**Hand-over after the visit: clockwork singing-bird cage**

The buyer furnishes historic hotels and houses. They want a wind-up cage with three singing birds on a cabinet base, to stand among gilt furniture of about 1890. They expect to take 60 a year.

**Place.** It stands on a console table with its back to a wall, so people wind and switch it from the right. The base may cover 410 × 280 mm. Overall width may reach 550 mm, and height 720 mm with any carrying part raised. Rooms run from 35 to 65 % humidity over the year. There is no power at the table.

**Handling.** At most 7 kg, and one person must be able to lift it from the top with one hand.

**Performance.**
- At least 5 minutes on a winding, ten windings a day, with no more than 50 N at the hand.
- Each bird has its own song, with slurs and trills of at least 9 notes a second. Together the songs span at least 2.2 to 4.5 kHz.
- Beaks move with every note. Heads turn at least 25° to either side.
- Three settings: off, continuous, and one round of songs followed by 5 to 15 seconds of silence.
- Nothing that drives the birds may show.

**Fits with.** A common 5 mm clock key must wind it if our own handle is lost. The buyer's upholsterer specifies a 230 mm silk tassel on a cord loop, which we hang on the cage.

**Upkeep.** Housekeeping needs a hand opening of at least 70 × 110 mm. The buyer's clockmaker must get the works out with hand tools, without harming the finish.

**Money and means.** Works cost should stay near €2,500. We are a small clock and cabinet workshop. Tooling money stretches to hand punches and turned formers, not to press tools or moulds, and one bench hand sets all the birds.

The designer's answer:

## What the console table decides

With the wall behind, the winding shaft must leave on the right, so all the main arbors run left to right. I make the plinth 370 × 246. The crank reaches 72 beyond it and the tassel hangs 47 out on the left, about 490 overall.

The load cases are:
- lifting: 6 kg estimated, so 59 N through the top of the cage
- winding: full spring torque at the hand
- trills: a valve that works more than ten times a second
- damp: the case swells, but the birds must stay set

| Choice | Taken | Alternative | Why it loses |
|---|---|---|---|
| Arbors | left to right | front to back | The bedplate is 280 long. Even a 280 deep plinth leaves an opening of only 226 |
| Power | mainspring | falling weight | The songs take 1.1 N m × 6 turns × 2π = 41 J, so a 4 kg weight would fall over 1 m |
| Tempo | plain going barrel | fusee | Steadier, but a cone, a chain and another arbor work against the cost aim |
| Voice | one slide whistle | fixed pipes | Twelve pipes need 102 mm of levers at 8.5 pitch, and can't slur |
| Bird floor | pillars on the bedplate | resting on the case | 114 mm of beech across the grain moves about 1.1 mm quarter-sawn (0.2 % a point, 5 points) and twice that flat-sawn; a small bird's rod moves only 1.7 |

## Five minutes from a spring

The mainspring is 25 × 0.4 × 2600 in a 65 bore. I use its top six turns, where the torque should fall from 1.3 to 0.9 N m. The train is 90:15, 98:14, 56:14 and 42 teeth on a three-start worm, or 2,352:1. At 1.07 rpm, six turns last 6 / 1.07 = 5.6 minutes. The cams turn once in 9.3 seconds and a fan at about 2,520 rpm holds the speed. Its necks are twisted to set the tempo.

At the first mesh the tooth load is 1300 / 36 = 36 N. On a face 5 wide at module 0.8 the pinion sees 36 / (5 × 0.8 × 0.29) = 31 MPa. Ten windings a day make wear the concern, so pinions and worm are hardened, with ground pivots in reamed brass.

A crank throw of 32 asks 1300 / 32 = 41 N of the hand. The winding square is 5 across for the clock key.

## One whistle for three birds

A stopped pipe of 7 bore, 6 to 28 long, covers 5 down to 1.95 kHz. A cam moves its piston through a lever 66 long. A second cam opens the air valve for each of 58 notes. The shortest note takes 3.75° of cam, or 0.097 s.

The windway is a slit of about 0.56 mm². At 490 Pa air leaves at 28.6 m/s, so it takes at most 16 cm³/s. One pump alone would let the wind drop on every return stroke. I therefore put a moving board between two chambers and add a sprung reservoir. The board sweeps 52 × 80 × 3 × 40/96 = 5.2 cm³ a stroke, or 31 cm³/s at six strokes a second, before losses in the pleats.

Drive at the pump crank: 490 Pa on 52 × 80 is 2.0 N, or 0.85 N at the wire. With a throw of 1.5 that is 1.3 N mm, and I allow 1.8 with the skins. The run-down spring gives 900 / 168 = 5.4 N mm before losses, perhaps 3.4 after them. The pump leaves the fan 1.6 of that, against 3.4 × 1.1/0.9 − 1.8 = 2.4 halfway.

## Nothing visible in the cage

Each bird stands on a hollow stem; the large one's is the perch post. A tube inside it turns the head, and a wire inside the tube moves the beak and tail. Levers sit almost directly below the birds, so no linkage crosses the floor.

The neck lies 13 ahead of the stem. A crank of 17.5 on the tube drives a fork on the neck, so 9.8° at the tube becomes 35° at the head. The price is slack: ±0.35 in the tiller's fork becomes about ±3.5° at the head.

The floor stands on four brass pillars, 118 long, from the bedplate. Birds and levers are coupled in the open, and a shoe with a set screw on each rod sets the shut beak.

## Silence between rounds

On the intermittent setting a lever falls into a notch after the last song and catches a tooth on the pump rod. The reservoir holds about 20 cm³ and leaks through a 0.4 hole at roughly 2 cm³/s. After about 10 seconds its sinking lid lifts the lever out. The selector lies under the base, with its tip showing on the right.

## A cage that carries its base

Sixty plain wires of 1.6 and eight twisted corner wires are soldered to bands, hoops and crown. Straps bridge every seam. A 5 mm ring through the ball is the handle; as a ring pulled at two opposite points it sees 0.318 × 59 × 32.5 / 12.3 = 50 MPa. At the foot, two wood screws take 30 N each in shear, in cleats that hook under the cornice. From there the glued tongue joints of cornice, walls and plinth carry the base, and the works hang on the bottom board, which six board screws and the four foot screws hold to the plinth.

The door lies in the right side between two bands and turns on a cage wire.

## Making sixty a year

| Pieces | Material | Process and what it asks |
|---|---|---|
| Plinth, walls, cornice | beech, gilt | sawn and routed lengths; mitres, tongues and grooves |
| Reliefs | beech, gilt | carved apart and glued on |
| Floor, bellows boards | plywood | cut or routed flat |
| Cage bands, hoops, plates | brass C260 | laser cut and bent; bands patterned with punches |
| Crown, ball | brass C260 | spun on turned formers; open bowls |
| Hubs, pillars, barrel, bird frames | brass C360 | turned or milled from bar |
| Arbors, pinions, worm | steel C45 | turned, hobbed, hardened |
| Levers | steel C45 | laser cut; pads bent from the same sheet |
| Song wheels; head cams | brass C260; maple | milled outlines |
| Bird bodies, heads, beaks | resin | printed, bodies and heads hollow, since carving would tie up the bench hand |
| Bellows skins, flaps | leather | cut and folded |

The mainspring, feathers, glass eyes, twisted wire, standard screws and pins, and the tassel are bought. There is no wiring. Air runs from pumps to chest, reservoir, pallet and whistle, and the only cord is the tassel's.

## Together, and apart again

1. Glue, ornament and gild the case.
2. Build barrel and train on the outer plate, then thread levers and cams on from the left.
3. Add standard, governor, bedplate and bellows.
4. Set the birds in the floor, stand it on its pillars and adjust the beaks.
5. Lower the works into the case and fit the selector.
6. Fit the soldered cage, crank and tassel.

For service the crank pulls off, two screws free the cage, and one selector screw and three bed screws free the works. They lift out upward, clear of the gilding.

## Check against the hand-over note

| Target | Verdict |
|---|---|
| Base 410 × 280 | met: 370 × 246 |
| Width 550, height 720 | met: about 490; 649 with the ring raised |
| 7 kg | to be tested: estimated at 6 |
| One-hand lift | to be tested: worked stresses stay below yield (50 MPa in the ring, where soft brass yields at about 100), but the ring leaves only 25 above the ball, room for two or three fingers. It must grow to take a whole hand, and the lift be tried, before release: 720 − 649 leaves 71 for that, but its bending stress rises with the radius |
| 5 minutes | met by calculation: 5.6 at the nominal tempo |
| 50 N winding | to be tested: 41 N before friction, which may use up much of the margin |
| Ten windings a day | to be tested for wear |
| Three songs, slurs, 2.2 to 4.5 kHz | met by calculation: 1.95 to 5 kHz |
| 9 notes a second | missed toward the end: 10.3 at the nominal tempo, but fewer as the spring runs down, at last 10.3 × √(1.6/2.4) = 8.4. Before release each trill note must shrink on the cams from 3.75° to 3.1°, for 8.4 × 3.75/3.1 = 10.2 at last, and the trills be counted over a whole run of the first cage |
| Beaks with every note | met by calculation, but unevenly: about 20° on long notes, 5° on the large bird's trills and some 4° once those are shortened |
| Heads 25° | met: 35° nominal, about 30° with all slack taken up |
| Three settings | met by layout |
| 5 to 15 s silence | to be tested: about 10 |
| Hidden drive, right-hand use | met by layout: tubes and wires run inside the stems, and crank and selector tip are on the right |
| 35 to 65 % humidity | to be tested: the solid wood is out of the birds' stack |
| 5 mm key | missed with a common key: the square fits, but it ends 24 inside the wall's face, so the key needs a long pipe under 11 across. Before release the square must reach further out, and a bought key be tried at the depth that remains: the works must still lift past the cornice, which stands 14 in from that face, so the gain is under 24 − 14 = 10 |
| Tassel | met: the 230 mm tassel hangs by its loop from the finial's neck |
| Hand opening 70 × 110 | met: 82 × 132 |
| Works out with hand tools | met: six screws |
| €2,500 | not costed; served by one whistle, the plain barrel, printed birds and cut sheet. Parts and hours must be priced before release |
| 60 a year, small tooling, one bench hand | tooling met: hand punches, turned formers and a grooved former for the dome's wires, which a cabinet workshop can make itself; no press tools or moulds. Not shown for the bench hand: 60 × 3 = 180 birds a year, whose setting must be timed on the first cage |

Weak spots: the tempo sinks as the spring runs down, and nothing stops the train after six turns, so it plays on more slowly, until even the shortened trills fall below 9 notes a second. That stays open: the barrel needs stop-work, or the buyer must say whether a slow ending will do. Beaks shut by their own weight, so their pivots must stay clean. With one whistle, the birds can never sing together.

The model that follows still has the small ring, the short square and the 3.75° trill notes.

design.py (build123d, millimetres) builds the pieces and their assembly, and ends with product, the parts list, where each made piece names the folder of its shop programs. Its other words: bodies: what moves as one, the first standing still; joins: how the copies of a body hold; joints: a tree, each at 0 in the pose drawn; stops: copies that meet at the end of a range; loops: pins that close a linkage; couples: gears, screws, belts and cables; followers: pushed along until they touch; springs: their two ends; cables: drawn only; order: each copy with the way it comes from, and how far; show: about six seconds of the product at work; slings: cloth or cord fast to two bodies; bends: pressed aside as the other moves; yearly: how many are made in a year; spec: the ratings, loads, sizes and flows of such a product; drives: what moves each axis. Part 1 of 5:

FILE: design.py
"""Clockwork cage with three singing birds: gilt wooden base, brass cage, spring motor, bellows and slide whistle."""

import math
from collections import namedtuple
from functools import cache

from build123d import *


# ---------------------------------------------------------------- Base
BODY_X, BODY_Y, CANT = 172, 110, 37  # half width, half depth and corner cut of the walls
MITRE = 22.5
FOOT_H, PLINTH_TOP, WALL_TOP, CORNICE_TOP = 15, 40, 124, 138
WALL_H = WALL_TOP - PLINTH_TOP
WALL_T, TONGUE, LEDGE, WOOD_PLAY = 10, 5, 14, 0.1  # tongued walls in grooved mouldings
BOARD_T, BOARD_LAP = 9, 2  # bottom board in its rebate
GROOVE = (WALL_T - TONGUE - WOOD_PLAY, WALL_T + WOOD_PLAY, TONGUE + 2 * WOOD_PLAY)  # from, to, depth
PLINTH_H, PLINTH_OUT, FASCIA_H, SLOPE = PLINTH_TOP - FOOT_H, 13, 13, 12
# Sections are (inward, up, corner radius) from the wall's outer face.
PLINTH_SECTION = [(-PLINTH_OUT, 0), (-BOARD_LAP, 0), (-BOARD_LAP, BOARD_T), (LEDGE, BOARD_T), (LEDGE, PLINTH_H),
                  (GROOVE[1], PLINTH_H), (GROOVE[1], PLINTH_H - GROOVE[2]), (GROOVE[0], PLINTH_H - GROOVE[2]),
                  (GROOVE[0], PLINTH_H), (0, PLINTH_H), (-SLOPE, FASCIA_H), (-PLINTH_OUT, FASCIA_H)]
WALL_SECTION = [(0, 0), (WALL_T - TONGUE, 0), (WALL_T - TONGUE, -TONGUE), (WALL_T, -TONGUE), (WALL_T, WALL_H + TONGUE),
                (WALL_T - TONGUE, WALL_H + TONGUE), (WALL_T - TONGUE, WALL_H), (0, WALL_H)]
CORNICE_H = CORNICE_TOP - WALL_TOP
CORNICE_SECTION = [(-3, 0, 1.5), (GROOVE[0], 0), (GROOVE[0], GROOVE[2]), (GROOVE[1], GROOVE[2]), (GROOVE[1], 0), (LEDGE, 0),
                   (LEDGE, CORNICE_H), (1, CORNICE_H, 3), (-3, 10.5, 5), (-9, 10, 2), (-9, 5.5, 2), (-3, 5.5, 3)]
FOOT_AT = [(x, y) for x in (-140, 140) for y in (-95, 95)]
FOOT_SCREW_Z = 6
FOOT = [(4, 0), (14, 0, 3), (14.5, FOOT_H), (2, FOOT_H), (2, FOOT_SCREW_Z + 1.5), (4, FOOT_SCREW_Z - 0.5)]
BOARD_SCREW_IN, BOARD_SCREW_X, PILOT, FOOT_PILOT = 6, 50, 2.1, 2.5
FLOOR_TOP, FLOOR_T, FLOOR_IN, CLOTH_T = 150, 6, 7, 1
FLOOR_Z, CLOTH_TOP = FLOOR_TOP - FLOOR_T, FLOOR_TOP + CLOTH_T

# Ornaments: leaves (foot, tip, width), buds (x, y, radius) and flowers (x, y, radius, petals).
RELIEF_Z, SPRAY_Z = 84, 78
GARLAND = dict(
    stem=196,
    leaves=[((-4, 7), (-22, 25), 14), ((0, 7), (16, 26), 14), ((-7, -7), (-20, -29), 14), ((7, -5), (18, -25), 11),
            ((9, -4), (31, -17), 11), ((-12, 0), (-36, -2), 9), ((-24, -3), (-39, -16), 9), ((-50, 1), (-83, 19), 11),
            ((-50, 0), (-75, -16), 10), ((-52, 1), (-67, 15), 8), ((13, 1), (36, 13), 10), ((14, 1), (42, -13), 10),
            ((59, 0), (83, 14), 9), ((49, 0), (80, -10), 9)],
    buds=[(-31, 5.5, 4.5), (-55, -7, 4), (-92, 4, 4), (-91, -4.5, 4.5), (-100, -2, 5), (52, 5.5, 4.5), (59, 3, 3.5),
          (92, 4.5, 4.5), (91, -4, 4.5), (101, 0, 5)],
    flowers=[(-1, 0, 18, 6), (-41, 1, 11, 6), (-77, 0, 9, 6), (40, 2, 10, 5), (82, -1, 8, 5)])
SPRAY = dict(
    stem=88,
    leaves=[((3 * i, 5 * j), (17 * i, 25 * j), 12) for i in (-1, 1) for j in (-1, 1)]
    + [((11 * i, j), (33 * i, 14 * j), 8) for i in (-1, 1) for j in (-1, 1)],
    buds=[(i * x, y, 4) for i in (-1, 1) for x, y in ((41, 4.5), (41, -4.5), (46.5, 0))],
    flowers=[(0, 0, 15, 6), (-30, 0, 8, 5), (30, 0, 8, 5)])
ROSETTE_W, ROSETTE_H, GROUND_T = 42, 60, 1.7
ROSETTE_LEAVES = [((2, 3), (23, 33), 11), ((9, 11), (23, 20), 6), ((8, 14), (12, 32), 6), ((7, 1), (22, 11), 6)]  # one quarter
ROSETTE_CROSS = [((0, 2), (0, 33), 12), ((2, 0), (24, 0), 11)]
FRIEZE_W, FRIEZE_PITCH = 15, 36

# ---------------------------------------------------------------- Cage
WIRE_D, ROPE_D, ROPE_PITCH = 1.6, 2.6, 14  # the corner wires are square wire, twisted: size over the corners, length of a twist
GAPS = (9, 3, 5)  # wire gaps on half the front, on a cant and on half a side
BAND_IN, BAND_T, HOOP_T, HOOP_R = 4, 0.5, 0.8, 12
FOOT_BAND_H, BAND_H, BAND_Z = 13, 9, (282, 424)
WIRE_IN = BAND_IN + BAND_T + WIRE_D / 2
Laurel = namedtuple("Laurel", "height leaf_l leaf_w row lean bead_row")
FOOT_LAUREL, LAUREL = Laurel(FOOT_BAND_H, 3.6, 1.2, 2.3, 45, 5.5), Laurel(BAND_H, 2.1, 0.5, 1.33, 28, 3.58)
LAUREL_PITCH, BEAD_W, BEAD_PITCH, EMBOSS_H = 4.4, 0.5, 2.2, 0.3  # the beads along the edges are square
BAND_MARGIN, SEAM = 5.5, 0.05
EDGE_BREAK, BAND_BREAK = 0.2, 0.15  # the cut edges of hoops and door are broken; those of the thin bands less, to leave a land
STRAP_L, STRAP_T = 11, 1.5  # a strap is soldered across each seam of the bands and hoops, between two wires
BAND_SCREW_X, BAND_SCREW_ROOM = 7.5, 5.5
CLEAT_T, CLEAT_IN, CLEAT_HOOK, FLOOR_PLAY = 12, 22, 8, 1  # the band screws go into two cleats that hook under the cornice
CLEAT_TOP = FLOOR_TOP - FLOOR_PLAY - WALL_TOP
CLEAT_SECTION = [(BAND_IN + BAND_T, CORNICE_H), (LEDGE, CORNICE_H), (LEDGE, -WOOD_PLAY), (GROOVE[1], -WOOD_PLAY), (GROOVE[1], -CLEAT_HOOK),
                 (CLEAT_IN, -CLEAT_HOOK, 2), (CLEAT_IN, CLEAT_TOP, 2), (BAND_IN + BAND_T, CLEAT_TOP, 1)]
DOME_FROM, CROWN_Z, CROWN_R, KNEE_R = 433, 553, 38.5, 8
WIRE_END_R, ROPE_END_R = 25, 32  # where the wires end under the crown
DOME_R, DOME_GROWTH = 52, 0.43  # shoulder radius of a wire, and its rise with the wire's span
SPUN_T = 0.8
STUD_D, STUD_HOLE, STUD_L, STUD_THREAD, NUT_THREAD = 5, 5.2, 25, 12, 9
CROWN_RISE, DISH_DEPTH = 5, 9
CROWN_DISC = [(STUD_HOLE / 2, 0), (13, 0, 12), (30, CROWN_RISE, 6), (CROWN_R, CROWN_RISE)]
CROWN_DISH = [(STUD_HOLE / 2, 0), (10, 0, 12), (25, DISH_DEPTH, 3), (30, DISH_DEPTH)]
NECK_Z, NECK_H = CROWN_Z + WIRE_D / 2 + CROWN_RISE + SPUN_T, 9
DISH_Z = CROWN_Z - WIRE_D / 2 - DISH_DEPTH
BALL_R, BALL_SEAT, BALL_HOLE, RING_HOLE = 25.5, 6.5, 8, 10
BALL_DROP = math.sqrt((BALL_R - SPUN_T) ** 2 - BALL_SEAT**2) + SPUN_T
BALL_Z = NECK_Z + NECK_H + BALL_DROP
FINIAL_NECK = [(0, -STUD_L), (2, -STUD_L), (STUD_D / 2, 0.5 - STUD_L), (STUD_D / 2, 0), (11, 0), (11, 1), (5, 3.5, 2), (5, 7, 1.5), (7, 8),
               (7, NECK_H), (3.95, NECK_H), (3.95, NECK_H + 4.5), (3.45, NECK_H + 5), (0, NECK_H + 5)]
PENDANT = [(STUD_D / 2, 0), (7, 0), (7, 3), (4.5, 4.5, 1.5), (4.5, 14, 4), (1.5, 17), (0, 17), (0, 11), (2.1, 11), (2.1, NUT_THREAD),
           (STUD_D / 2, NUT_THREAD)]
RING_R, RING_D, RING_YAW, RING_FALL = 32.5, 5, 20, 42.4
DOOR_GAPS, DOOR_T, DOOR_RAIL, DOOR_PLAY = 3, 1, 4, 0.2  # door in the right side
DOOR_Z = BAND_Z[0] + BAND_H + DOOR_PLAY
DOOR_H = BAND_Z[1] - DOOR_PLAY - DOOR_Z
KNUCKLE_D, KNUCKLE_WALL, KNOB_IN = 3, 0.6, 4.5
DOOR_KNOB = [(0, -3.7), (0.8, -3.7), (0.97, -3.5), (0.97, 0), (2.5, 0), (2.5, 3.5, 2), (0, 3.5)]
TASSEL_AT, TASSEL_LEAN = (-118, 0, 547), 42
TASSEL_HEAD = [(0, 0), (4, 0), (5, 7), (8, 11, 3), (7, 19), (6, 22), (13, 30, 5), (13, 41), (11, 45), (19, 57, 9), (18, 73),
               (22, 74, 2), (22, 81, 2), (0, 81)]
TASSEL_BEADS = [(7.6, 11, 1.3, 14), (13, 31, 1.6, 20), (12.2, 42.5, 1.4, 22), (12.2, 56, 7.5, 4), (22.3, 77.5, 2.6, 20)]  # rings: radius, z, bead radius, count
TASSEL_DROPS = (2.8, range(60, 301, 30))  # bead radius, angles round the skirt
TASSEL_CORD = [(TASSEL_AT, (1, -0.05, 0.17)), ((0, -6.5, NECK_Z + 5.3), (1, 0, 0.1)), ((6.5, 0, NECK_Z + 5.3), (0, 1, 0)),
               ((0, 6.5, NECK_Z + 5.3), (-1, 0, -0.1)), (TASSEL_AT, (-1, -0.05, -0.17))]
TASSEL_SKIRT = [(-56, -50, 18, 48), (-69, -68, 24, 32), (-78, -98, 27, 18), (-82, -135, 30, 14), (-84, -181, 33, 24)]  # x, z, radius, tilt

# ---------------------------------------------------------------- Birds
# A bird's x runs toward its breast, from the top of its stand. Feathers are glued over its body and head.
# Rows are (z, back, front, half width); a wing's are (z, back, front, standing out, half thickness).
Bird = namedtuple("Bird", "z stand_d body wing head gape beak_r beak_root beak_tip beak_pivot beak_back beak_w eye_d tail_at tail_droop tail_l tail_w swing")
LARGE = Bird(
    z=306, stand_d=9,
    body=[(-24, -26, -4, 5.5), (-22, -35, 3, 10), (-16, -44, 11, 15.5), (-6, -40, 19.5, 19), (4, -29, 25.5, 20),
          (13, -16, 28.3, 18.5), (21, -6, 28.5, 16.2), (27, -1.5, 27.5, 14.5)],
    wing=[(15, 3, 9, 14.5, 1.5), (10, -11, 15, 15.5, 4), (2, -26, 12, 16, 5), (-7, -38, 2, 15.5, 5), (-15, -45, -13, 14, 4.2),
          (-23, -50, -32, 12, 2.8), (-31, -54, -51, 10.5, 1)],
    head=[(27.4, -14.5, 14.5, 14.5), (33, -14.2, 14.5, 14), (38, -13.5, 14.3, 13.4), (44, -12, 12.8, 11.8), (49, -9, 9.5, 8.8),
          (52.5, -5.2, 5.2, 4.8), (54, -1.3, 1.3, 1.2)],
    gape=38, beak_r=3.8, beak_root=11.5, beak_tip=25, beak_pivot=7.5, beak_back=-9, beak_w=5, eye_d=4,
    tail_at=(-27, -12), tail_droop=0, tail_l=58, tail_w=13, swing=6.4)
SMALL = Bird(
    z=192, stand_d=6,
    body=[(-16, -5.5, 6, 4.8), (-14.3, -11.5, 11.5, 7.8), (-11, -17, 16, 10.3), (-6, -19.5, 20.3, 12.2), (1, -15.5, 23.2, 13),
          (8, -9, 24.3, 12.8), (14, -3, 24.2, 11.8), (20, 2.2, 23, 10), (24.5, 4.5, 21.5, 8.5)],
    wing=[(15, 8, 12, 9, 1.2), (11, -1, 16, 10, 3), (5, -10, 14, 10.5, 3.6), (-2, -18, 6, 10.3, 3.6), (-8, -23, -6, 9.5, 3),
          (-13, -27, -18, 8.7, 2), (-17, -30, -28, 8, 0.9)],
    head=[(24.9, -8.5, 8.5, 8.5), (27.5, -8.6, 8.6, 8.4), (30, -8.4, 8.5, 8.1), (33, -7.5, 7.4, 7), (35.7, -5.6, 5.3, 5.1),
          (37.4, -3.2, 2.9, 2.9), (38.2, -1, 0.8, 0.9)],
    gape=29.5, beak_r=2.4, beak_root=7, beak_tip=15.5, beak_pivot=4.5, beak_back=-5, beak_w=3, eye_d=2.5,
    tail_at=(-10, -6), tail_droop=25, tail_l=32, tail_w=9, swing=3.7)
FEATHER_T, RUFF_LAP, RUFF_PLAY, RUFF_POINTS = 0.4, 1.8, 0.45, 9  # the head's ruff laps the joint of the neck
HEART = (8, 0, 5)  # the feathers lie thicker with their distance from this point
FEATHER_ROWS = [(0.8, (0.06, 0.17, 0.28, 0.38, 0.72, 0.83)), (0.69, (0.11, 0.22)), (0.58, (0.05, 0.15, 0.25)),
                (0.47, (0.09, 0.18, 0.27)), (0.36, (0.05, 0.14, 0.23)), (0.25, (0.09, 0.19, 0.29))]  # shares of the way up and round
TAIL_FEATHERS = [(0, 1), (0.5, 0.96), (-0.5, 0.96), (1, 0.88), (-1, 0.88)]  # spread and length, as shares of the tail's
BIRD_X = 51
BIRDS = [(LARGE, 0, 220), (SMALL, -BIRD_X, -50), (SMALL, BIRD_X, 215)]  # kind, x, heading
SHELL_T, FRAME_T, ARM_T = 1.1, 6, 1.5
NECK_X, HEAD_TURN, NECK_CRANK = 13, 35, 17.5  # a crank on the spindle swings a fork on the neck
SPINDLE_TURN = HEAD_TURN - math.degrees(math.asin(NECK_X / NECK_CRANK * math.sin(math.radians(HEAD_TURN))))
SPINDLE_D, SPINDLE_WALL, SPINDLE_BORE, SPINDLE_SEAT = 2.5, 0.5, 2.6, 2.55
SPINDLE_GRIP, SPINDLE_PRESS = 2.2, 0.03  # the spindle's turned end is pressed into the crank up to a shoulder
ROD_D, YOKE_Z, ROD_SPARE = 1.2, 2.4, 0.8  # a yoke joins the rod in the spindle to the wire in the neck
FORK_Z, NECK_BLOCK, NECK_TOP = 9.2, (10.8, 18), 26
SPIGOT_D, SPIGOT_H = 4, 6
BEAK_BAR, FINE_PIN, BEAK_PIN_L = 2.6, 1, 10
TAIL_PIN_AT = (5.5, YOKE_Z + ARM_T + FINE_PIN / 2)
TAIL_SIDE, TAIL_ROOT = FRAME_T / 2 + 0.1, (4, 9)
SHOE_D, SHOE_H, SHOE_SPARE, SHOE_SCREW_Z = 7, 5, 1.2, 3.2  # a shoe on the foot of each rod sets the shut beak, by 1 either way
ROD_SHOE = [(0.625, 0), (1, 0), (SHOE_D / 2, 1.2), (SHOE_D / 2, SHOE_H, 0.3), (0.625, SHOE_H)]
TILLER_Z, COLLAR_D, COLLAR_H = 135, 10, 6
TILLER_COLLAR = [(SPINDLE_SEAT / 2, -COLLAR_H / 2), (COLLAR_D / 2, -COLLAR_H / 2, 0.5), (COLLAR_D / 2, COLLAR_H / 2, 0.5),
                 (SPINDLE_SEAT / 2, COLLAR_H / 2)]
STAND_FOOT = TILLER_Z + COLLAR_H / 2 + 0.1 - CLOTH_TOP
STAND_THREAD, STAND_HOLE, STAND_SEAT, FLANGE_T = 6, 6.2, 12, 2
STEADY_D, STEADY_L, STEADY_Y = 1.5, 6, 4.6
POST_D, POST_WALL, PERCH_D, PERCH_HALF, PERCH_Z, COPE_FROM = 9, 1, 10, 73, 254, 2.5
PLUG_R = POST_D / 2 - POST_WALL - 0.05


def stand_root(flange):
    return [(SPINDLE_BORE / 2, STAND_FOOT), (2.4, STAND_FOOT), (STAND_THREAD / 2, STAND_FOOT + 0.6), (STAND_THREAD / 2, -CLOTH_T),
            (STAND_SEAT / 2, -CLOTH_T), (STAND_SEAT / 2, 0), (flange / 2, 0), (flange / 2, FLANGE_T, 1)]


def stand_spigot(z):
    r = SPIGOT_D / 2 - 0.03
    return [(r, z), (r, z + SPIGOT_H - 0.2), (r - 0.2, z + SPIGOT_H), (SPINDLE_BORE / 2, z + SPIGOT_H)]


STAND_H = SMALL.z - SPIGOT_H - CLOTH_TOP
STAND = [*stand_root(15), (SMALL.stand_d / 2, FLANGE_T), (SMALL.stand_d / 2, STAND_H), *stand_spigot(STAND_H)]
POST_FOOT = [*stand_root(21), (PLUG_R, FLANGE_T), (PLUG_R, 11.5), (PLUG_R - 0.5, 12), (SPINDLE_BORE / 2, 12)]
POST_CAP = [(SPINDLE_BORE / 2, -8), (PLUG_R - 0.5, -8), (PLUG_R, -7.5), (PLUG_R, 0), (POST_D / 2, 0), (POST_D / 2, FLANGE_T),
            *stand_spigot(FLANGE_T)]
POST_L = LARGE.z - SPIGOT_H - CLOTH_TOP - 2 * FLANGE_T
VINE_D, PERCH_VINE, POST_VINE = 1.5, (22, 2.5), (26, 3)  # pitch, turns
PERCH_VINE_X, POST_VINE_Z = 11, 166
BINDING, BINDING_Z = (2, 3), (156, 260)  # close turns at the foot of the post and over the perch
LEAF_T, STALK_W, STALK_L, LEAF_BEND_R, VEIN_W, VEIN_DEPTH = 0.6, 2.6, 8, 1, 0.15, 0.3
IVY = [(0.12, 0.04), (0.1, 0.26, 0.08), (0.27, 0.46, 0.03), (0.46, 0.3, 0.05), (0.66, 0.33, 0.03), (0.76, 0.15, 0.2)]  # half, in lengths
VEINS = [((0.12, 0), (0.9, 0)), ((0.18, 0), (0.28, 0.34)), ((0.18, 0), (0.28, -0.34)), ((0.36, 0), (0.62, 0.24)), ((0.36, 0), (0.62, -0.24))]
LARGE_LEAF, SMALL_LEAF, GROUND_LEAF, UPRIGHT_LEAF = (28, 20), (18, 25), (22, 28), (22, 55)  # length, rise from the stalk
# Leaves on the perch are (x, angle round it from the top toward the front, spin); on the post (z, angle, spin); on the floor (x, y, heading).
LARGE_ON_PERCH = [(-18, 80, -100), (57, 100, -60), (70, 70, -50)]
SMALL_ON_PERCH = [(-70, 90, -120), (-57, 110, -100), (8, 60, 55), (69, -60, -70), (-33, -100, 80), (53, 150, -130)]
SMALL_ON_POST = [(218, -110, -40), (209, 160, 70), (220, 90, -130)]
GROUND_ON_FLOOR = [(-10, -16, -150), (14, -14, -40), (50, -14, -70), (6, 16, 70), (-63, -6, -150), (-55, -15, -110), (-46, -12, -60),
                   (62, -6, -40), (-48, 13, 70), (55, 13, 80)]
UPRIGHT_ON_FLOOR = [(-62, 7, 110), (-15, -6, 115), (-22, 20, 150), (15, 1, 75), (31, 5, 80), (42, -10, -115), (-2, -22, -100), (62, 6, 70)]
BERRY_D, BERRY_X = 7, (11.5, 19)

# ---------------------------------------------------------------- Movement
# Flat pieces and wheels have their x toward the back, y up and z toward the right.
BED_Z, BED_T, PLATE_T, PLATE_BEND, PLATE_FOOT = FOOT_H + BOARD_T, 2, 3, 3, 18
BED_TOP = BED_Z + BED_T
STANDARD_X, INNER_X, SPAN = -88.5, 79, 44  # left faces, and the room between the two plates
TRAIN_X = INNER_X + PLATE_T
OUTER_X = TRAIN_X + SPAN
RUN, SHAKE = 0.05, 0.2  # play of a pivot, and its end shake a side
DOWEL_D, DOWEL_TIGHT, DOWEL_SLIP = 2.5, 2.48, 2.53  # steady pins are pressed into one piece and slide into the other
DOWEL_FLOAT = 0.3  # the second pin of each pair stands in a slot, with this room toward the first and away from it


def polar(r, angle, about=(0, 0)):
    return (about[0] + r * math.cos(math.radians(angle)), about[1] + r * math.sin(math.radians(angle)))


# 6 x 7 x 4 x 14 = 2352: barrel 1.07, cams 6.4, pump 180 and fan 2520 rpm; the top six turns of the spring give 5.6 minutes.
# After gears, pivots and cams the pump crank has 3.4 to 5.1 N mm, and the bellows ask 1.8 at mid stroke
Gear = namedtuple("Gear", "module teeth shift z0 z1")
BACKLASH = 0.06
BARREL_GEAR, CAM_PINION_GEAR = Gear(0.8, 90, -0.2, 26, 31), Gear(0.8, 15, 0.2, 8, 15)
CAM_WHEEL_GEAR, THIRD_PINION_GEAR = Gear(0.6, 98, -0.3, 0, 3), Gear(0.6, 14, 0.3, 5, 11)
THIRD_WHEEL_GEAR, PUMP_PINION_GEAR = Gear(0.5, 56, -0.3, 7, 10), Gear(0.5, 14, 0.3, 36, 42)
WORM_WHEEL_GEAR, WORM_D, WORM_STARTS = Gear(0.4, 42, 0, 7, 9), 3.2, 3  # a lead of 22 degrees lets the wheel drive the worm
WORM_HELIX = math.degrees(math.asin(WORM_STARTS * WORM_WHEEL_GEAR.module / WORM_D))
WORM_MODULE = WORM_WHEEL_GEAR.module / math.cos(math.radians(WORM_HELIX))
WORM_LEAD = WORM_STARTS * math.pi * WORM_MODULE
WORM_TIP, WORM_ROOT, WORM_GAP, WORM_L, WORM_MESH, WORM_BORE = 2, 1.1, 0.4, 13, 9, 2
WORM_WHEEL_R = WORM_MODULE * WORM_WHEEL_GEAR.teeth / 2
WORM_WHEEL_TIP = WORM_WHEEL_R + WORM_WHEEL_GEAR.module


def tip(gear):
    return gear.module * (gear.teeth / 2 + 1 + gear.shift)


def centres(wheel, pinion):
    return wheel.module * (wheel.teeth + pinion.teeth) / 2


CAM_AT, FULCRUM_AT = (-10, 72), (25, 102)
TO_BARREL, TO_THIRD, TO_PUMP = 134, 5, 31
BARREL_AT = polar(centres(BARREL_GEAR, CAM_PINION_GEAR), TO_BARREL, CAM_AT)
THIRD_AT = polar(centres(CAM_WHEEL_GEAR, THIRD_PINION_GEAR), TO_THIRD, CAM_AT)
PUMP_AT = polar(centres(THIRD_WHEEL_GEAR, PUMP_PINION_GEAR), TO_PUMP, THIRD_AT)
PUMP_TURNS = CAM_WHEEL_GEAR.teeth * THIRD_WHEEL_GEAR.teeth / (THIRD_PINION_GEAR.teeth * PUMP_PINION_GEAR.teeth)  # to a turn of the cams
COCK_REACH, COCK_T, COCK_W, COCK_FOOT, COCK_SCREW, COCK_PIN = 21, 2, 15, 14, (4, 10.5), (4.5, 6)
WORM_AT = (STANDARD_X - COCK_REACH, PUMP_AT[0] + WORM_WHEEL_R + WORM_D / 2)
COCK_Z = WORM_MESH + SHAKE
END_PLATE_D, END_PLATE_T = 5.5, 0.5
# The fan's two wings hang on narrow necks, which are twisted to set the tempo; it slips on its arbor when the train is stopped
FAN_T, FAN_BEND, FAN_BRIDGE, FAN_SEAT = 0.4, 0.8, 5, 4
FAN_NECK, FAN_WING, FAN_DROP, FAN_H = (4, 9), (1.5, 18.7), 5, 25  # from and to, along the bridge; top and height of a wing
FAN_HUB_L, FAN_SHOULDER, CLIP_D, CLIP_GROOVE, CLIP_T = 4.5, 0.8, 4, 1.5, 0.4
FAN_HUB = [(WORM_BORE / 2, 0), (1.7, 0), (1.97, 0.3), (1.97, FAN_SHOULDER), (4, FAN_SHOULDER), (4, FAN_HUB_L - 0.3), (3.7, FAN_HUB_L),
           (WORM_BORE / 2, FAN_HUB_L)]
PILLAR_AT = [(-60, 48), (44, 48), (48, 98), (10, 122)]
PLATE_TOP = [(57, 129, 8), (-48, 129, 14), (-68, 80, 20)]
PLATE_WINDOW = [(-48, 42, 5), (32, 42, 5), (32, 60, 5), (-22, 60, 5), (-32, 84, 5), (-54, 84, 5)]
STANDARD_TOP = [(57, 123, 6), (30, 123, 10), (-22, 78, 10)]
STANDARD_WINDOW = [(-12, 39, 4), (39, 39, 4), (39, 54, 4), (22, 86, 4), (-12, 56, 4)]
PLATE_SCREW_Y, STANDARD_SCREW_Y, FOOT_HOLE = (-55, 45), (-14, 48), 13
PLATE_PIN_Y, STANDARD_PIN_Y = (-42, 32), (-5, 39)
PLATE_BED_Y, STANDARD_BED_Y = (-40, 30), (14,)  # three screws from below hold the movement on the bottom board
BEDPLATE = [(-146, -76, 4), (134, -76, 4), (134, 68, 4), (-108, 68, 4), (-146, 30, 4)]
BED_WINDOWS = [(-3, -3, 84, 96), (-118, -16, 32, 60), (96, -5, 18, 96)]  # x, y, length, width
SOUND_HOLES, SOUND_HOLE_D = [(x, -25) for x in (-30, -3, 24)], 18
PILLAR = [(2, -2.5), (2.7, -2.5), (2.985, -2.2), (2.985, 0), (4.5, 0), (4.5, SPAN), (2.985, SPAN), (2.985, SPAN + 2.2), (2.7, SPAN + 2.5),
          (2, SPAN + 2.5), (2, SPAN - 9), (1.65, SPAN - 9), (1.65, SPAN - 11), (0, SPAN - 11), (0, 11), (1.65, 11), (1.65, 9), (2, 9)]
# The floor and its birds stand on the bedplate: they are coupled to the levers in the open, and the wood's movement leaves them set
FLOOR_PILLAR_AT, FLOOR_PILLAR_D, FLOOR_PILLAR_L = [(-30, -68), (56, -68), (-60, 60), (56, 60)], 8, FLOOR_Z - BED_TOP
FLOOR_PILLAR = [(2, -1.7), (2.6, -1.7), (2.95, -1.3), (2.95, 0), (FLOOR_PILLAR_D / 2, 0), (FLOOR_PILLAR_D / 2, FLOOR_PILLAR_L),
                *((r, FLOOR_PILLAR_L - z) for r, z in ((2, 0), (2, 11.5), (1.65, 11.5), (1.65, 13.5), (0, 13.5))),
                (0, 11.8), (1.65, 11.8), (1.65, 9.8), (2, 9.8)]
SUNK_HEAD, FLOOR_HOLE = 9, 4.2

# Going barrel with a mainspring of 25 x 0.4 x 2600: 1.3 N m wound, 0.9 six turns later
BARREL_X, BARREL_R, BARREL_BORE, LID_T, LID_SEAT = TRAIN_X + 11, 34.5, 32.5, 2.5, 33
SPRING_W, SPRING_T, SPRING_HALF_TURNS, SPRING_STEP = 25, 0.4, 41, 0.6
CORE_R, JOURNAL_R, PIVOT_R, SQUARE, HOOK_D = 8, 5, 4, 5, 3  # the square also takes a 5 mm clock key
BARREL_L = BARREL_GEAR.z1
BARREL = [(LID_SEAT, 0), (BARREL_R, 0), (BARREL_R, BARREL_GEAR.z0), (tip(BARREL_GEAR), BARREL_GEAR.z0), (tip(BARREL_GEAR), BARREL_L),
          (JOURNAL_R, BARREL_L), (JOURNAL_R, BARREL_L - LID_T), (BARREL_BORE, BARREL_L - LID_T), (BARREL_BORE, LID_T), (LID_SEAT, LID_T)]
BARREL_LID = [(JOURNAL_R, 0), (LID_SEAT + 0.045, 0), (LID_SEAT + 0.045, LID_T - 0.3), (LID_SEAT - 0.25, LID_T), (JOURNAL_R, LID_T)]
HOOK_NECK, HOOK_HEAD, EYE_R, HOOK_SEAT, HOOK_SUNK = 1.9, 2.8, 2.9, 4, 1  # each eye of the spring is caught under its hook's head
BARREL_HOOK = [(0, -1.1), (HOOK_HEAD, -1.1), (HOOK_HEAD, -0.6), (HOOK_NECK, -0.6), (HOOK_NECK, 0), (HOOK_D / 2 + 0.015, 0),
               (HOOK_D / 2 + 0.015, 1.8), (1.3, 2), (0, 2)]
ARBOR_HOOK = [(0, -9), (1.2, -9), (HOOK_D / 2 + 0.015, -8.7), (HOOK_D / 2 + 0.015, -HOOK_SUNK), (HOOK_NECK, -HOOK_SUNK), (HOOK_NECK, 0.5),
              (HOOK_HEAD, 0.5), (HOOK_HEAD, 0.8), (1.4, 1.1), (0, 1.1)]
CORE_FROM, CORE_TO = BARREL_X - TRAIN_X + LID_T + 0.1, BARREL_X - TRAIN_X + BARREL_L - LID_T - 0.1
SQUARE_FROM, SQUARE_TO = SPAN + PLATE_T + SHAKE, 66
WINDING_ARBOR = [(0, -3.5), (3.5, -3.5), (PIVOT_R - RUN / 2, -3), (PIVOT_R - RUN / 2, SHAKE), (JOURNAL_R - RUN / 2, SHAKE),
                 (JOURNAL_R - RUN / 2, CORE_FROM), (CORE_R, CORE_FROM), (CORE_R, CORE_TO), (JOURNAL_R - RUN / 2, CORE_TO),
                 (JOURNAL_R - RUN / 2, SPAN - SHAKE), (PIVOT_R - RUN / 2, SPAN - SHAKE), (PIVOT_R - RUN / 2, SQUARE_FROM),
                 (3.3, SQUARE_FROM), (3.3, SQUARE_TO - 1), (2.3, SQUARE_TO), (0, SQUARE_TO)]
RATCHET_R, RATCHET_ROOT, RATCHET_TEETH, RATCHET_T = 13, 11, 18, 3
RATCHET_PIN_Z = SQUARE_FROM + RATCHET_T + 1.1
CLICK_AT = (BARREL_AT[0] + 15, BARREL_AT[1] + 18)
CLICK_SPRING_AT, FLAT_SPRING_T, FLAT_SPRING_W, FLAT_SPRING_L, FLAT_SPRING_HOLES = (BARREL_AT[0] + 18.9, BARREL_AT[1] + 4), 1.5, 0.8, 38, (4, 13)
CLICK_PIN = [(0, -3.4), (1.7, -3.4), (2.02, -3.1), (2.02, 0), (2.97, 0), (2.97, 3.4), (4.5, 3.4), (4.5, 5, 0.8), (0, 5)]
SCREW_SLOT = (1, 1.2)  # width, depth

# Crank
SOCKET_X, SOCKET_D, SOCKET_L, SOCKET_SQUARE, SOCKET_HOLE = 136, 9, 78, 12, 11
SOCKET = [(2.6, 0), (4.1, 0), (SOCKET_D / 2, 0.4), (SOCKET_D / 2, SOCKET_L - 0.3), (4.2, SOCKET_L), (3.65, SOCKET_L),
          (3.65, SOCKET_SQUARE), (2.6, SOCKET_SQUARE)]
CORE_L, CORE_SUNK = 16, 0.5  # a core fills the socket's end, and a pin through core and arm keeps the arm from twisting
SOCKET_CORE = [(1, 0), (3.3, 0), (3.62, 0.4), (3.62, CORE_L), (1, CORE_L)]
CRANK_D, CRANK_IN, CRANK_ANGLE, THROW, GRIP_FROM = 4, 4, 226, 32, 5.5
CRANK_ARM = [(-5, 0, 0), (THROW, 0, 0), (THROW, 0, 44.5)]
CRANK_BEND, GRIP_L, GRIP_BORE, GRIP_RECESS, GRIP_SEATS = 6, 42, 4.5, 6.5, (4.3, 35)
GRIP = [(GRIP_BORE / 2, GRIP_SEATS[0]), (GRIP_RECESS / 2, GRIP_SEATS[0]), (GRIP_RECESS / 2, 0), (6, 0, 1), (6, 4.5, 1), (4.8, 5.5, 1.1),
        (6.6, 39, 6), (4, GRIP_L), (GRIP_RECESS / 2, GRIP_L), (GRIP_RECESS / 2, GRIP_SEATS[1]), (GRIP_BORE / 2, GRIP_SEATS[1])]
GRIP_COLLAR = [((CRANK_D + RUN) / 2, 0), (3, 0), (3, 3.5, 0.6), ((CRANK_D + RUN) / 2, 3.5)]  # set with retaining compound
GRIP_COLLAR_Z = (6.1, 40.7)

# Train
CAM_ARBOR_D, FLAT_DEPTH, SHAFT_D, SMALL_PIVOT = 6, 0.5, 4, 2.5
CAM_ARBOR_X = STANDARD_X - 1
CAM_ARBOR_L = OUTER_X + PLATE_T + 1 - CAM_ARBOR_X
CAM_FLATS = [(8, 162), (173, 180)]
CAM_PINION_L, CROSS_PIN_Z = 16, 4
CAM_PINION_X = OUTER_X - SHAKE - CAM_PINION_L
CAM_BORE, SHAFT_BORE = (CAM_ARBOR_D + 0.03) / 2, (SHAFT_D + 0.03) / 2
ARBOR_L, PIN_R, PIVOT_L = SPAN - 2 * SHAKE, (SMALL_PIVOT - RUN) / 2, 3.5


def toothed(gear, below, above):
    return [(below, gear.z0), (tip(gear), gear.z0), (tip(gear), gear.z1), (above, gear.z1)]


def rod_socket(depth):
    return [(0, depth + 1.5), (1.9, depth + 1.5), (1.9, depth + 0.5), (SHAFT_BORE, depth + 0.5)]


CAM_PINION = [(CAM_BORE, 0), (4.7, 0), (5, 0.3), *toothed(CAM_PINION_GEAR, 5, 4.5), (4.5, CAM_PINION_L), (CAM_BORE, CAM_PINION_L)]
RIGHT_PIVOT = [(2, ARBOR_L), (PIN_R, ARBOR_L), (PIN_R, ARBOR_L + PIVOT_L - 0.3), (PIN_R - 0.3, ARBOR_L + PIVOT_L), (0, ARBOR_L + PIVOT_L)]
THIRD_ARBOR = [(0, -PIVOT_L), (PIN_R - 0.3, -PIVOT_L), (PIN_R, 0.3 - PIVOT_L), (PIN_R, 0), (2, 0), *toothed(THIRD_PINION_GEAR, 2, 2), *RIGHT_PIVOT]
THIRD_WHEEL = [(SHAFT_BORE, 0), (5.7, 0), (6, 0.3), *toothed(THIRD_WHEEL_GEAR, 6, SHAFT_BORE)]
THIRD_WHEEL_X = TRAIN_X + 30.7
PUMP_SOCKET, DISC_SOCKET = 10, 7
PUMP_PINION = [(SHAFT_BORE, 0), (4.2, 0), (5, 0.8), (5, 26), (2, 26), *toothed(PUMP_PINION_GEAR, 2, 2), *RIGHT_PIVOT,
               *rod_socket(PUMP_SOCKET)]
WORM_WHEEL = [(SHAFT_BORE, 0), (4.9, 0), (5.2, 0.3), (5.2, WORM_WHEEL_GEAR.z0), (WORM_WHEEL_TIP, WORM_WHEEL_GEAR.z0),
              (WORM_WHEEL_TIP, WORM_WHEEL_GEAR.z1), (SHAFT_BORE, WORM_WHEEL_GEAR.z1)]
WORM_PIVOT, WORM_FROM, WORM_TO = (WORM_BORE - RUN) / 2, -12, 2 * WORM_MESH + COCK_T
WORM = [(0, WORM_FROM), (WORM_PIVOT, WORM_FROM), (WORM_PIVOT, 0), (WORM_TIP, 0), (WORM_TIP, WORM_L), (WORM_PIVOT, WORM_L),
        (WORM_PIVOT, WORM_TO - 0.6), (0.2, WORM_TO), (0, WORM_TO)]
Coil = namedtuple("Coil", "wire outer coils free fitted")
FAN_SPRING, FAN_HUB_Z = Coil(0.25, 2.8, 4, 5, 2.5), -10.3  # 1.5 N: it slips at four times the fan's drag
CLIP_Z = (FAN_HUB_Z + FAN_HUB_L + FAN_SPRING.fitted, FAN_HUB_Z - CLIP_T)
CLIP_GROOVES = [(CLIP_Z[0] - RUN, CLIP_Z[0] + CLIP_T), (CLIP_Z[1], CLIP_Z[1] + CLIP_T + RUN)]
SET_SCREW_Z = 3.5
DISC_X, DISC_T, PUMP_THROW = -133, 15, 1.5  # the two pumps give 27 cm3 a second, twice what the whistle takes
PUMP_ROD_X = DISC_X + DISC_T - DISC_SOCKET
PUMP_ROD_L = TRAIN_X + SHAKE + PUMP_SOCKET - PUMP_ROD_X
CRANK_DISC = [(SHAFT_BORE, 0), (4.7, 0), (5, 0.3), (5, DISC_T - 0.3), (4.7, DISC_T), (0, DISC_T), *rod_socket(DISC_SOCKET)]
LINK_PIN, LINK_EYE = [(0, -3), (0.8, -3), (1.01, -2.7), (1.01, 0), (1.25, 0), (1.25, 1.7), (2, 1.7), (2, 2.5, 0.4), (0, 2.5)], 2.6

# Cams and levers, by the x of their left faces
LEVER_T, LEVER_STEP, LEVER_TOP, LEVER_BEND = 1.5, 8.5, 17.5, 2.3
BEAK_X = [x + 4 for _, x, _ in BIRDS]
HEAD_X = [x + 2 * LEVER_STEP for x in BEAK_X]
AIR_X, PITCH_X, PAUSE_X = (min(BEAK_X) - k * LEVER_STEP for k in (1, 3, 4))
LEVER_X = [PAUSE_X, PITCH_X, AIR_X, *BEAK_X, *HEAD_X]
HUB_D, HUB_FROM, HUB_TO = 7.5, -1.45, 6.95
LEVER_HUB = [((SHAFT_D + RUN) / 2, HUB_FROM), (2.7, HUB_FROM), (2.97, HUB_FROM + 0.3), (2.97, LEVER_T), (HUB_D / 2, LEVER_T),
             (HUB_D / 2, HUB_TO - 0.3),
             (3.45, HUB_TO), ((SHAFT_D + RUN) / 2, HUB_TO)]
SPACER_D, SPACER_WALL = 6, 0.9
SET_COLLAR_L, LONG_SPACER, END_SPACER = LEVER_STEP - 0.1, 3 * LEVER_STEP - 0.1, 2.9
SET_COLLAR = [(SHAFT_BORE, 0), (4.7, 0), (5, 0.3), (5, SET_COLLAR_L - 0.3), (4.7, SET_COLLAR_L), (SHAFT_BORE, SET_COLLAR_L)]
CAM_T, CAM_SEAT, CAM_HUB_L, HEAD_CAM_T, HEAD_HUB_L, HEAD_CAM_SCREW_R = 1.5, 10, 6.5, 6, 6, 10
CAM_HUB = [(CAM_BORE, -CAM_T), (4.7, -CAM_T), (4.97, 0.3 - CAM_T), (4.97, 0), (10, 0), (10, CAM_HUB_L - 0.5), (9.5, CAM_HUB_L),
           (CAM_BORE, CAM_HUB_L)]
CAM_PIN_AT, PITCH_PIN_AT = (7.5, 0), (10, 0)  # steady pins time each song wheel to its hub, and the pitch arm to its lever
HEAD_CAM_HUB = [(CAM_BORE, -HEAD_HUB_L), (12.5, -HEAD_HUB_L), (13, 0.5 - HEAD_HUB_L), (13, 0), (4.95, 0), (4.95, 3.5), (4.45, 4), (CAM_BORE, 4)]
SONG_NOSE, PITCH_NOSE, PAUSE_NOSE, HEAD_NOSE = (-24, 7, 1), (-24.5, 4.5, 1), (-26, 0.7, 1), (-35, 0.5, 3)  # centre from the fulcrum, radius
PAD_Y, AIR_PAD_X, PAD_L = 21.5, 5.5, 6.5
SPRING_Y, SPRING_FROM, RAIL_Y, RAIL_W, RAIL_H, SPRING_POCKET = 14, 2.5, 41, 12, 8, 2.5
RAIL_SCREW_AT = (RAIL_Y + 8, FULCRUM_AT[1] + SPRING_Y)
LEVER_SPRING = Coil(0.3, 5, 18, 24, RAIL_Y + SPRING_POCKET - FULCRUM_AT[0] - SPRING_FROM)  # 0.35 N
PITCH_SPRING = Coil(0.4, 5.6, 16, 25, LEVER_SPRING.fitted)  # 1 N, for it also draws the piston
VALVE_SPRING = Coil(0.2, 3.3, 18, 15, 10.5)  # 0.14 N
VALVE_SPRING_SEAT = 3.6
TILLER_R = HEAD_X[0] + LEVER_T / 2
TILLER_Y, TILLER_SLOT, HEAD_SWING = TILLER_R * math.tan(math.radians(SPINDLE_TURN)), 2.7, 11.7
FORK_TOP, FORK_FLARE = 8, 2.4
FINGER_Y, FINGER_Z, FINGER_L, PAUSE_TAIL = (3.5, 6.5), 44, 11, 37
ARM_BOW, PAUSE_BOW = [(0, 0), (7.5, -24), (7.5, -38)], [(0, 0), polar(32, -83)]
# One turn of the cams holds a song for each bird: (starts at, [(notes, degrees a note, slurred from kHz, to kHz)]).
# A note of 3.75 degrees is a trill of ten a second
SONGS = [(6, [(1, 15, 2.5, 3.6), (2, 7.5, 3.2, 4.2), (10, 3.75, 4.3, 5), (1, 15, 4.6, 3), (6, 3.75, 2.8, 2.6)]),
         (120, [(4, 5, 3.3, 3.8), (8, 3.75, 4, 4.6), (2, 10, 5, 3.5), (6, 3.75, 3.5, 3.2), (1, 12.5, 3, 2.4)]),
         (234, [(2, 12.5, 2.3, 1.95), (4, 5, 2.1, 2.25), (1, 15, 2.4, 3.2), (9, 3.75, 3.6, 4), (1, 10, 3.7, 2.9)])]
NOTE_GAP, AIR_SWING, AIR_RAMP, BEAK_RAMP, PITCH_SWING = 0.8, 1.6, 0.85, 0.95, 11  # a ramp is in degrees of cam to one of lever
# The pause lever is an anchor about a one-toothed stop on the pump rod. Its hook holds the tooth after the last song, and the tooth
# comes round only once while the lever is in the notch, so one release is enough. The control's "off" tips the other pallet in.
PAUSE_SWING, PAUSE_AT, PALLET_FREE, PALLET_SLANT = 5, 350, 1.8, 10
PAUSE_NOTCH = [(PAUSE_AT - 9, 0), (PAUSE_AT - 3, PAUSE_SWING), (PAUSE_AT + 3, PAUSE_SWING), (PAUSE_AT + 9, 0)]
TOOTH_R, TOOTH_ROOT, TOOTH_T, TOOTH_CUT, STOP_ARM_L = 6.5, 4, 3.5, 3.8, 10.5
STOP_ARM = [(SHAFT_BORE, 0), (4.7, 0), (5, 0.3), (5, STOP_ARM_L - TOOTH_T), (TOOTH_R + 0.3, STOP_ARM_L - TOOTH_T),
            (TOOTH_R + 0.3, STOP_ARM_L), (SHAFT_BORE, STOP_ARM_L)]
ANCHOR_AIM = math.degrees(math.atan2(PUMP_AT[1] - FULCRUM_AT[1], PUMP_AT[0] - FULCRUM_AT[0]))
ANCHOR_HALF = math.degrees(math.asin(TOOTH_R / math.dist(PUMP_AT, FULCRUM_AT)))
ANCHOR_R = TOOTH_R / math.tan(math.radians(ANCHOR_HALF))
HEAD_GLANCES = [(6, 0), (52, 1), (74, 1), (114, 0), (126, 0), (152, 0.5), (166, 0.5), (186, 0.9), (198, 0.9), (234, 0), (246, 0),
                (286, 1), (310, 1), (354, 0)]  # cam angle, share of the turn

# Bellows, wind chest and whistle
CHEST_X, CHEST_Y, CHEST_T, CHEST_H = (-146, -39), -58, 18, 48
POCKET_X, POCKET_Z, POCKET_DEPTH, HOUSING, COVER_T, COVER_FROM = (-118, -51), (4, 42), 11, 3, 4, -124
CHEST_SCREW_X = (-139, -45)
BELLOWS_X, BELLOWS_W, BELLOWS_L = -118, 52, 80
LEAF_BOARD_T, PUMP_BOARD_T, PUMP_GAP, RESERVOIR_GAP = 4, 6, 9, 12
PUMP_BOARD_Z = LEAF_BOARD_T + PUMP_GAP
TOP_BOARD_Z = PUMP_BOARD_Z + PUMP_BOARD_T + PUMP_GAP
LID_Z = TOP_BOARD_Z + LEAF_BOARD_T + RESERVOIR_GAP
SKIN_T, SKIN_LAP, PLEAT, NICK = 0.1, 1.8, 5.5, 0.2  # zephyr skin; it is nicked where two creases meet, and the glue fills the nicks
CARD_T, CARD_W, CARD_SHY = 0.2, 5.5, (8, 6.5)  # a strip of card on each half of a pleat; how far it stops short on a side and on the end
HINGE_T, LID_HINGE_T, HINGE_L, HINGE_GAP, FLAP_T = 1, 0.3, 10, 0.8, 0.2
LID_LAP, SEAL_L = LEAF_BOARD_T + LID_HINGE_T, 20  # the reservoir's gusset reaches up to the hinge leather, and so closes the hinge gap
PORT_D, INLET_X, OUTLET_X, PORT_Z, RESERVOIR_PORT_Z = 4.5, -131, -106, (8.5, 24), 36
FLAP, SPILL_FLAP = (-4, 11, 7), (-6, 18, 12)  # from, to, width
SPILL_AT, SPILL_D, SPILL_WEIGHT = (-108, -33), 8, (11, 3)  # the weighted flap lifts at 490 Pa, when the reservoir is full
BLEED_AT, BLEED_D = (-118, -45), 0.4  # empties the reservoir in 10 seconds: the pause between songs
PUMP_WIRE_D, PUMP_WIRE_IN, PUMP_WIRE_X = 2, 14, -128
PUMP_WIRE_Z = BED_TOP + PUMP_BOARD_Z + PUMP_BOARD_T / 2
PUMP_WIRE_OUT = PUMP_AT[0] - CHEST_Y - BELLOWS_L
PUMP_WIRE = [(0, -PUMP_WIRE_IN, 0), (0, PUMP_WIRE_OUT, 0), (-11, PUMP_WIRE_OUT, 0)]
PUMP_LINK_L = math.hypot(PUMP_THROW, PUMP_AT[1] - PUMP_WIRE_Z)
TRIP_AT, TRIP_D, LID_SINK, WIRE_BEND = (-100, 13), 2, 6.8, 3
TRIP_WIRE = [(0, 0, -3.5), (0, 0, 48), (0, 50, 48)]  # its foot stops the sinking lid
LID_SPRING_X, LID_SPRING_W, LID_SPRING_T, LID_SPRING_FREE, LID_SPRING_SCREW = -130, 12, 0.3, 20, -12  # wind of 330 to 490 Pa
LID_SPRING = [(-17, 0), (-7, 0, 2), (3, 6, 4), (45, -0.1, 4), (50, 2)]
WHISTLE_X, WHISTLE_Z, WHISTLE_D, WHISTLE_BORE, WHISTLE_L, WHISTLE_IN = -66.4, 36, 8, 7, 65, 4
PLUG_BORE, REAMED_L, PLUG_L, WINDWAY, MOUTH_DEPTH, LIP_ANGLE = 6.8, 54, 8, 0.3, 1, 20  # the lip stands 1.1 from the windway
CHAMBER_L = 3  # half of the plug's foot is cut away: this chamber leads the wind from the chest's port to the windway
PIPE_MID, MOUTH_L, SOUND_SPEED = 18.5, 17.5, 343  # a stopped pipe of 6 to 31 behind a mouth that counts as 17.5 sounds 5 to 1.8 kHz
SADDLE_Y, SADDLE_D, SADDLE_H = -2, 6, 7  # carries the far end of the whistle on the bedplate
SADDLE = [(1.5, 0), (SADDLE_D / 2, 0), (SADDLE_D / 2, SADDLE_H), (0, SADDLE_H), (0, 5), (1.25, 5), (1.25, 4), (1.5, 4)]
WHISTLE_PLUG = [(0, 0), (3, 0), (3.38, 0.4), (3.38, PLUG_L), (0, PLUG_L)]
PISTON_Y = CHEST_Y - WHISTLE_IN + PLUG_L + PIPE_MID
PISTON_PIN_Z, PISTON_STEM, PISTON_SLOT = FULCRUM_AT[0] - PISTON_Y, 6, (3, 7.5)
PISTON_L = PISTON_PIN_Z + 3
PISTON = [(0, 0), (3.2, 0), (3.47, 0.3), (3.47, 31), (PISTON_STEM / 2, 32), (PISTON_STEM / 2, PISTON_L - 0.3), (2.7, PISTON_L), (0, PISTON_L)]
LONG_ARM, PITCH_ARM_X = FULCRUM_AT[1] - WHISTLE_Z, WHISTLE_X - ARM_T / 2

VALVE_X, VALVE_D, PALLET, PALLET_T = WHISTLE_X + 7, 2, (-11, 4, 9), 1  # the pallet runs from, to, and is so high
SEAT_Y = CHEST_Y - CHEST_T + POCKET_DEPTH
VALVE_Y, VALVE_LASH = SEAT_Y - 5, 0.8  # the lash lets the pallet shut; the lever lifts it by 1
VALVE_L = FULCRUM_AT[0] + AIR_PAD_X - VALVE_LASH - VALVE_Y
GUIDE_Y = 19
VALVE_GUIDE = [(0, -BED_T), (1.3, -BED_T), (1.515, 0.3 - BED_T), (1.515, 0), (2.5, 0), (2.5, 14, 0.8), (0, 14)]

# Control under the base: continuous as drawn, off one step to the back, intermittent one step to the front
CONTROL_AT, CONTROL_PIN_AT, CONTROL_TIP = (52, 36), (-90.5, 32.7), (192, 63)
CONTROL_T, CONTROL_STEP, NOTCH_R, NOTCH_DEPTH = 2, 2, 153, 1.2
CONTROL_PIVOT, CLINCH_D = 8, 5.4  # the shoulder screw goes into a nut that is clinched in the bedplate
HANDLE_R, STOP_D, STOP_L, STOP_REACH = (7, 2.5), 4, 12, 100  # a dowel on either side of the handle ends its swing
CONTROL_Z = FOOT_H - CONTROL_T - 0.2
THREAD_RELIEF = [(2, -1), (1.55, -1), (1.55, 0)]
CONTROL_SCREW = [(0, -6.5), (1.6, -6.5), (2, -6.1), *THREAD_RELIEF, (CONTROL_PIVOT / 2 - 0.03, 0), (CONTROL_PIVOT / 2 - 0.03, BED_Z - CONTROL_Z),
                 (6.5, BED_Z - CONTROL_Z), (6.5, BED_Z - CONTROL_Z + 2.5, 0.8), (0, BED_Z - CONTROL_Z + 2.5)]
DETENT_AT = (CONTROL_AT[0] - NOTCH_R, CONTROL_AT[1])


# ---------------------------------------------------------------- Sketches and features
def course(points, radii, closed=False):
    """Lines through the points, with the corners rounded."""
    points, bends = [Vector(*p) for p in points], []
    for k, (p, r) in enumerate(zip(points, radii)):
        if not r:
            bends.append((p, None, p))
            continue
        a, b = (points[k - 1] - p).normalized(), (points[(k + 1) % len(points)] - p).normalized()
        half = math.acos(a.dot(b)) / 2
        bends.append((p + a * (r / math.tan(half)), p + (a + b).normalized() * (r / math.sin(half) - r), p + b * (r / math.tan(half))))
    edges = []
    for k, (start, middle, end) in enumerate(bends):
        if middle is not None:
            edges.append(Edge.make_three_point_arc(start, middle, end))
        following = bends[(k + 1) % len(bends)][0]
        if (closed or k + 1 < len(bends)) and (following - end).length > 1e-6:
            edges.append(Edge.make_line(end, following))
    return Wire(edges)


def upward(wire):
    face = Face(wire)
    return face if face.normal_at().Z > 0 else -face


def outline(points):
    """A sketch from corners (x, y) or (x, y, radius)."""
    return upward(course([p[:2] for p in points], [p[2] if len(p) > 2 else 0 for p in points], closed=True))


def oblong(x0, x1, y0, y1, r=0):
    return outline([(x0, y0, r), (x1, y0, r), (x1, y1, r), (x0, y1, r)])


def disc(r, at=(0, 0)):
    return Face(Wire.make_circle(r, Plane((*at, 0))))


def tapered_link(a, ra, b, rb):
    """Two round ends and their tangents."""
    way = math.degrees(math.atan2(b[1] - a[1], b[0] - a[0]))
    side = math.degrees(math.acos((ra - rb) / math.dist(a, b)))
    back = [polar(ra, way + t, a) for t in (side, 180, -side)]
    front = [polar(rb, way + t, b) for t in (-side, 0, side)]
    return upward(Wire([Edge.make_three_point_arc(*back), Edge.make_line(back[2], front[0]),
                        Edge.make_three_point_arc(*front), Edge.make_line(front[2], back[0])]))


def strip(points, t):
    """The section of a sheet that lies on the left of a line with rounded corners."""
    ways = [(Vector(*b[:2]) - Vector(*a[:2])).normalized() for a, b in zip(points, points[1:])]
    far = []
    for p, a, b in zip(points, [ways[0], *ways], [*ways, ways[-1]]):
        shift = Vector(-a.Y - b.Y, a.X + b.X) * (t / (1 + a.dot(b)))
        far.append((p[0] + shift.X, p[1] + shift.Y, p[2] - math.copysign(t, a.cross(b).Z) if len(p) > 2 else 0))
    return outline([*points, *far[::-1]])


def turn_profile(points):
    """Revolves corners (radius, z) about Z."""
    revolve(Plane.XZ * outline(points), Axis.Z)


def bore(d, at, along=(0, 0, 1), depth=None):
    """A hole from a point, or right through both ways."""
    start = Vector(*at) - Vector(*along) * (0 if depth else 200)
    add(Solid.make_cylinder(d / 2, depth or 400, Plane(start, z_dir=along)), mode=Mode.SUBTRACT)


def sweep_wire(points, radii, d):
    path = course(points, [0, *radii, 0])
    sweep(Plane(points[0], z_dir=Vector(*points[1]) - Vector(*points[0])) * disc(d / 2), path)


def slit(width, z0, z1):
    extrude(Plane.XY.offset(z0) * oblong(-20, 20, -width / 2, width / 2), z1 - z0, mode=Mode.SUBTRACT)


def turned(points):
    with BuildPart() as piece:
        turn_profile(points)
    return piece.part


def tube(d, wall, length):
    with BuildPart() as piece:
        extrude(disc(d / 2), length)
        if wall:
            bore(d - 2 * wall, (0, 0))
    return piece.part


def bent_wire(points, radii, d):
    with BuildPart() as piece:
        sweep_wire(points, radii, d)
    return piece.part


def octagon(inward):
    """The plan of the base, so far inside its walls, from the right end of the front."""
    x, y, c = BODY_X - inward, BODY_Y - inward, CANT - inward * (2 - math.sqrt(2))
    return [(x - c, -y), (x, c - y), (x, y - c), (x - c, y), (c - x, y), (-x, y - c), (-x, c - y), (c - x, -y)]


def facets(inward=0):
    """Length and place of the eight sides, from the front; x runs along a side and y inward."""
    corners = octagon(inward)
    return [(math.dist(a, b), Pos((a[0] + b[0]) / 2, (a[1] + b[1]) / 2) * Rot(0, 0, 45 * k))
            for k, (a, b) in enumerate(zip(corners[-1:] + corners, corners))]


def across(x, at, turn=0):
    """The place of a piece whose z runs along the arbors."""
    return Location(Plane((x, *at), x_dir=(0, 1, 0), z_dir=(1, 0, 0))) * Rot(0, 0, turn)


SIDES = [place for _, place in facets()]
LONG_SIDES, CANTS, SHORT_SIDES = SIDES[0::4], SIDES[1::2], SIDES[2::4]
LONG_L, CANT_L, SHORT_L = (length for length, _ in facets()[:3])
BOARD_SCREW_AT = [tuple((side * Pos(x, BOARD_SCREW_IN)).position)[:2]
                  for sides, row in ((LONG_SIDES, (-BOARD_SCREW_X, BOARD_SCREW_X)), (SHORT_SIDES, (0,))) for side in sides for x in row]
INNER_FOOT_X, OUTER_FOOT_X, STANDARD_FOOT_X = INNER_X + PLATE_T - FOOT_HOLE, OUTER_X + PLATE_T - FOOT_HOLE, STANDARD_X + FOOT_HOLE
FRAME_SCREW_AT = [(x, y) for x in (INNER_FOOT_X, OUTER_FOOT_X) for y in PLATE_SCREW_Y] + [(STANDARD_FOOT_X, y) for y in STANDARD_SCREW_Y]
FRAME_PIN_AT = [(INNER_FOOT_X, y) for y in PLATE_PIN_Y] + [(STANDARD_FOOT_X, y) for y in STANDARD_PIN_Y]
BED_SCREW_AT = [(OUTER_FOOT_X, y) for y in PLATE_BED_Y] + [(STANDARD_FOOT_X, y) for y in STANDARD_BED_Y]
CHEST_SCREW_AT = [(x, CHEST_Y - CHEST_T / 2 - 1) for x in CHEST_SCREW_X]
DETENT_SCREW_AT = [(DETENT_AT[0] - 4, DETENT_AT[1] - FLAT_SPRING_L - s) for s in FLAT_SPRING_HOLES]
CLICK_SPRING_SCREW_AT = [(CLICK_SPRING_AT[0] + 4, CLICK_SPRING_AT[1] - FLAT_SPRING_L - s) for s in FLAT_SPRING_HOLES]
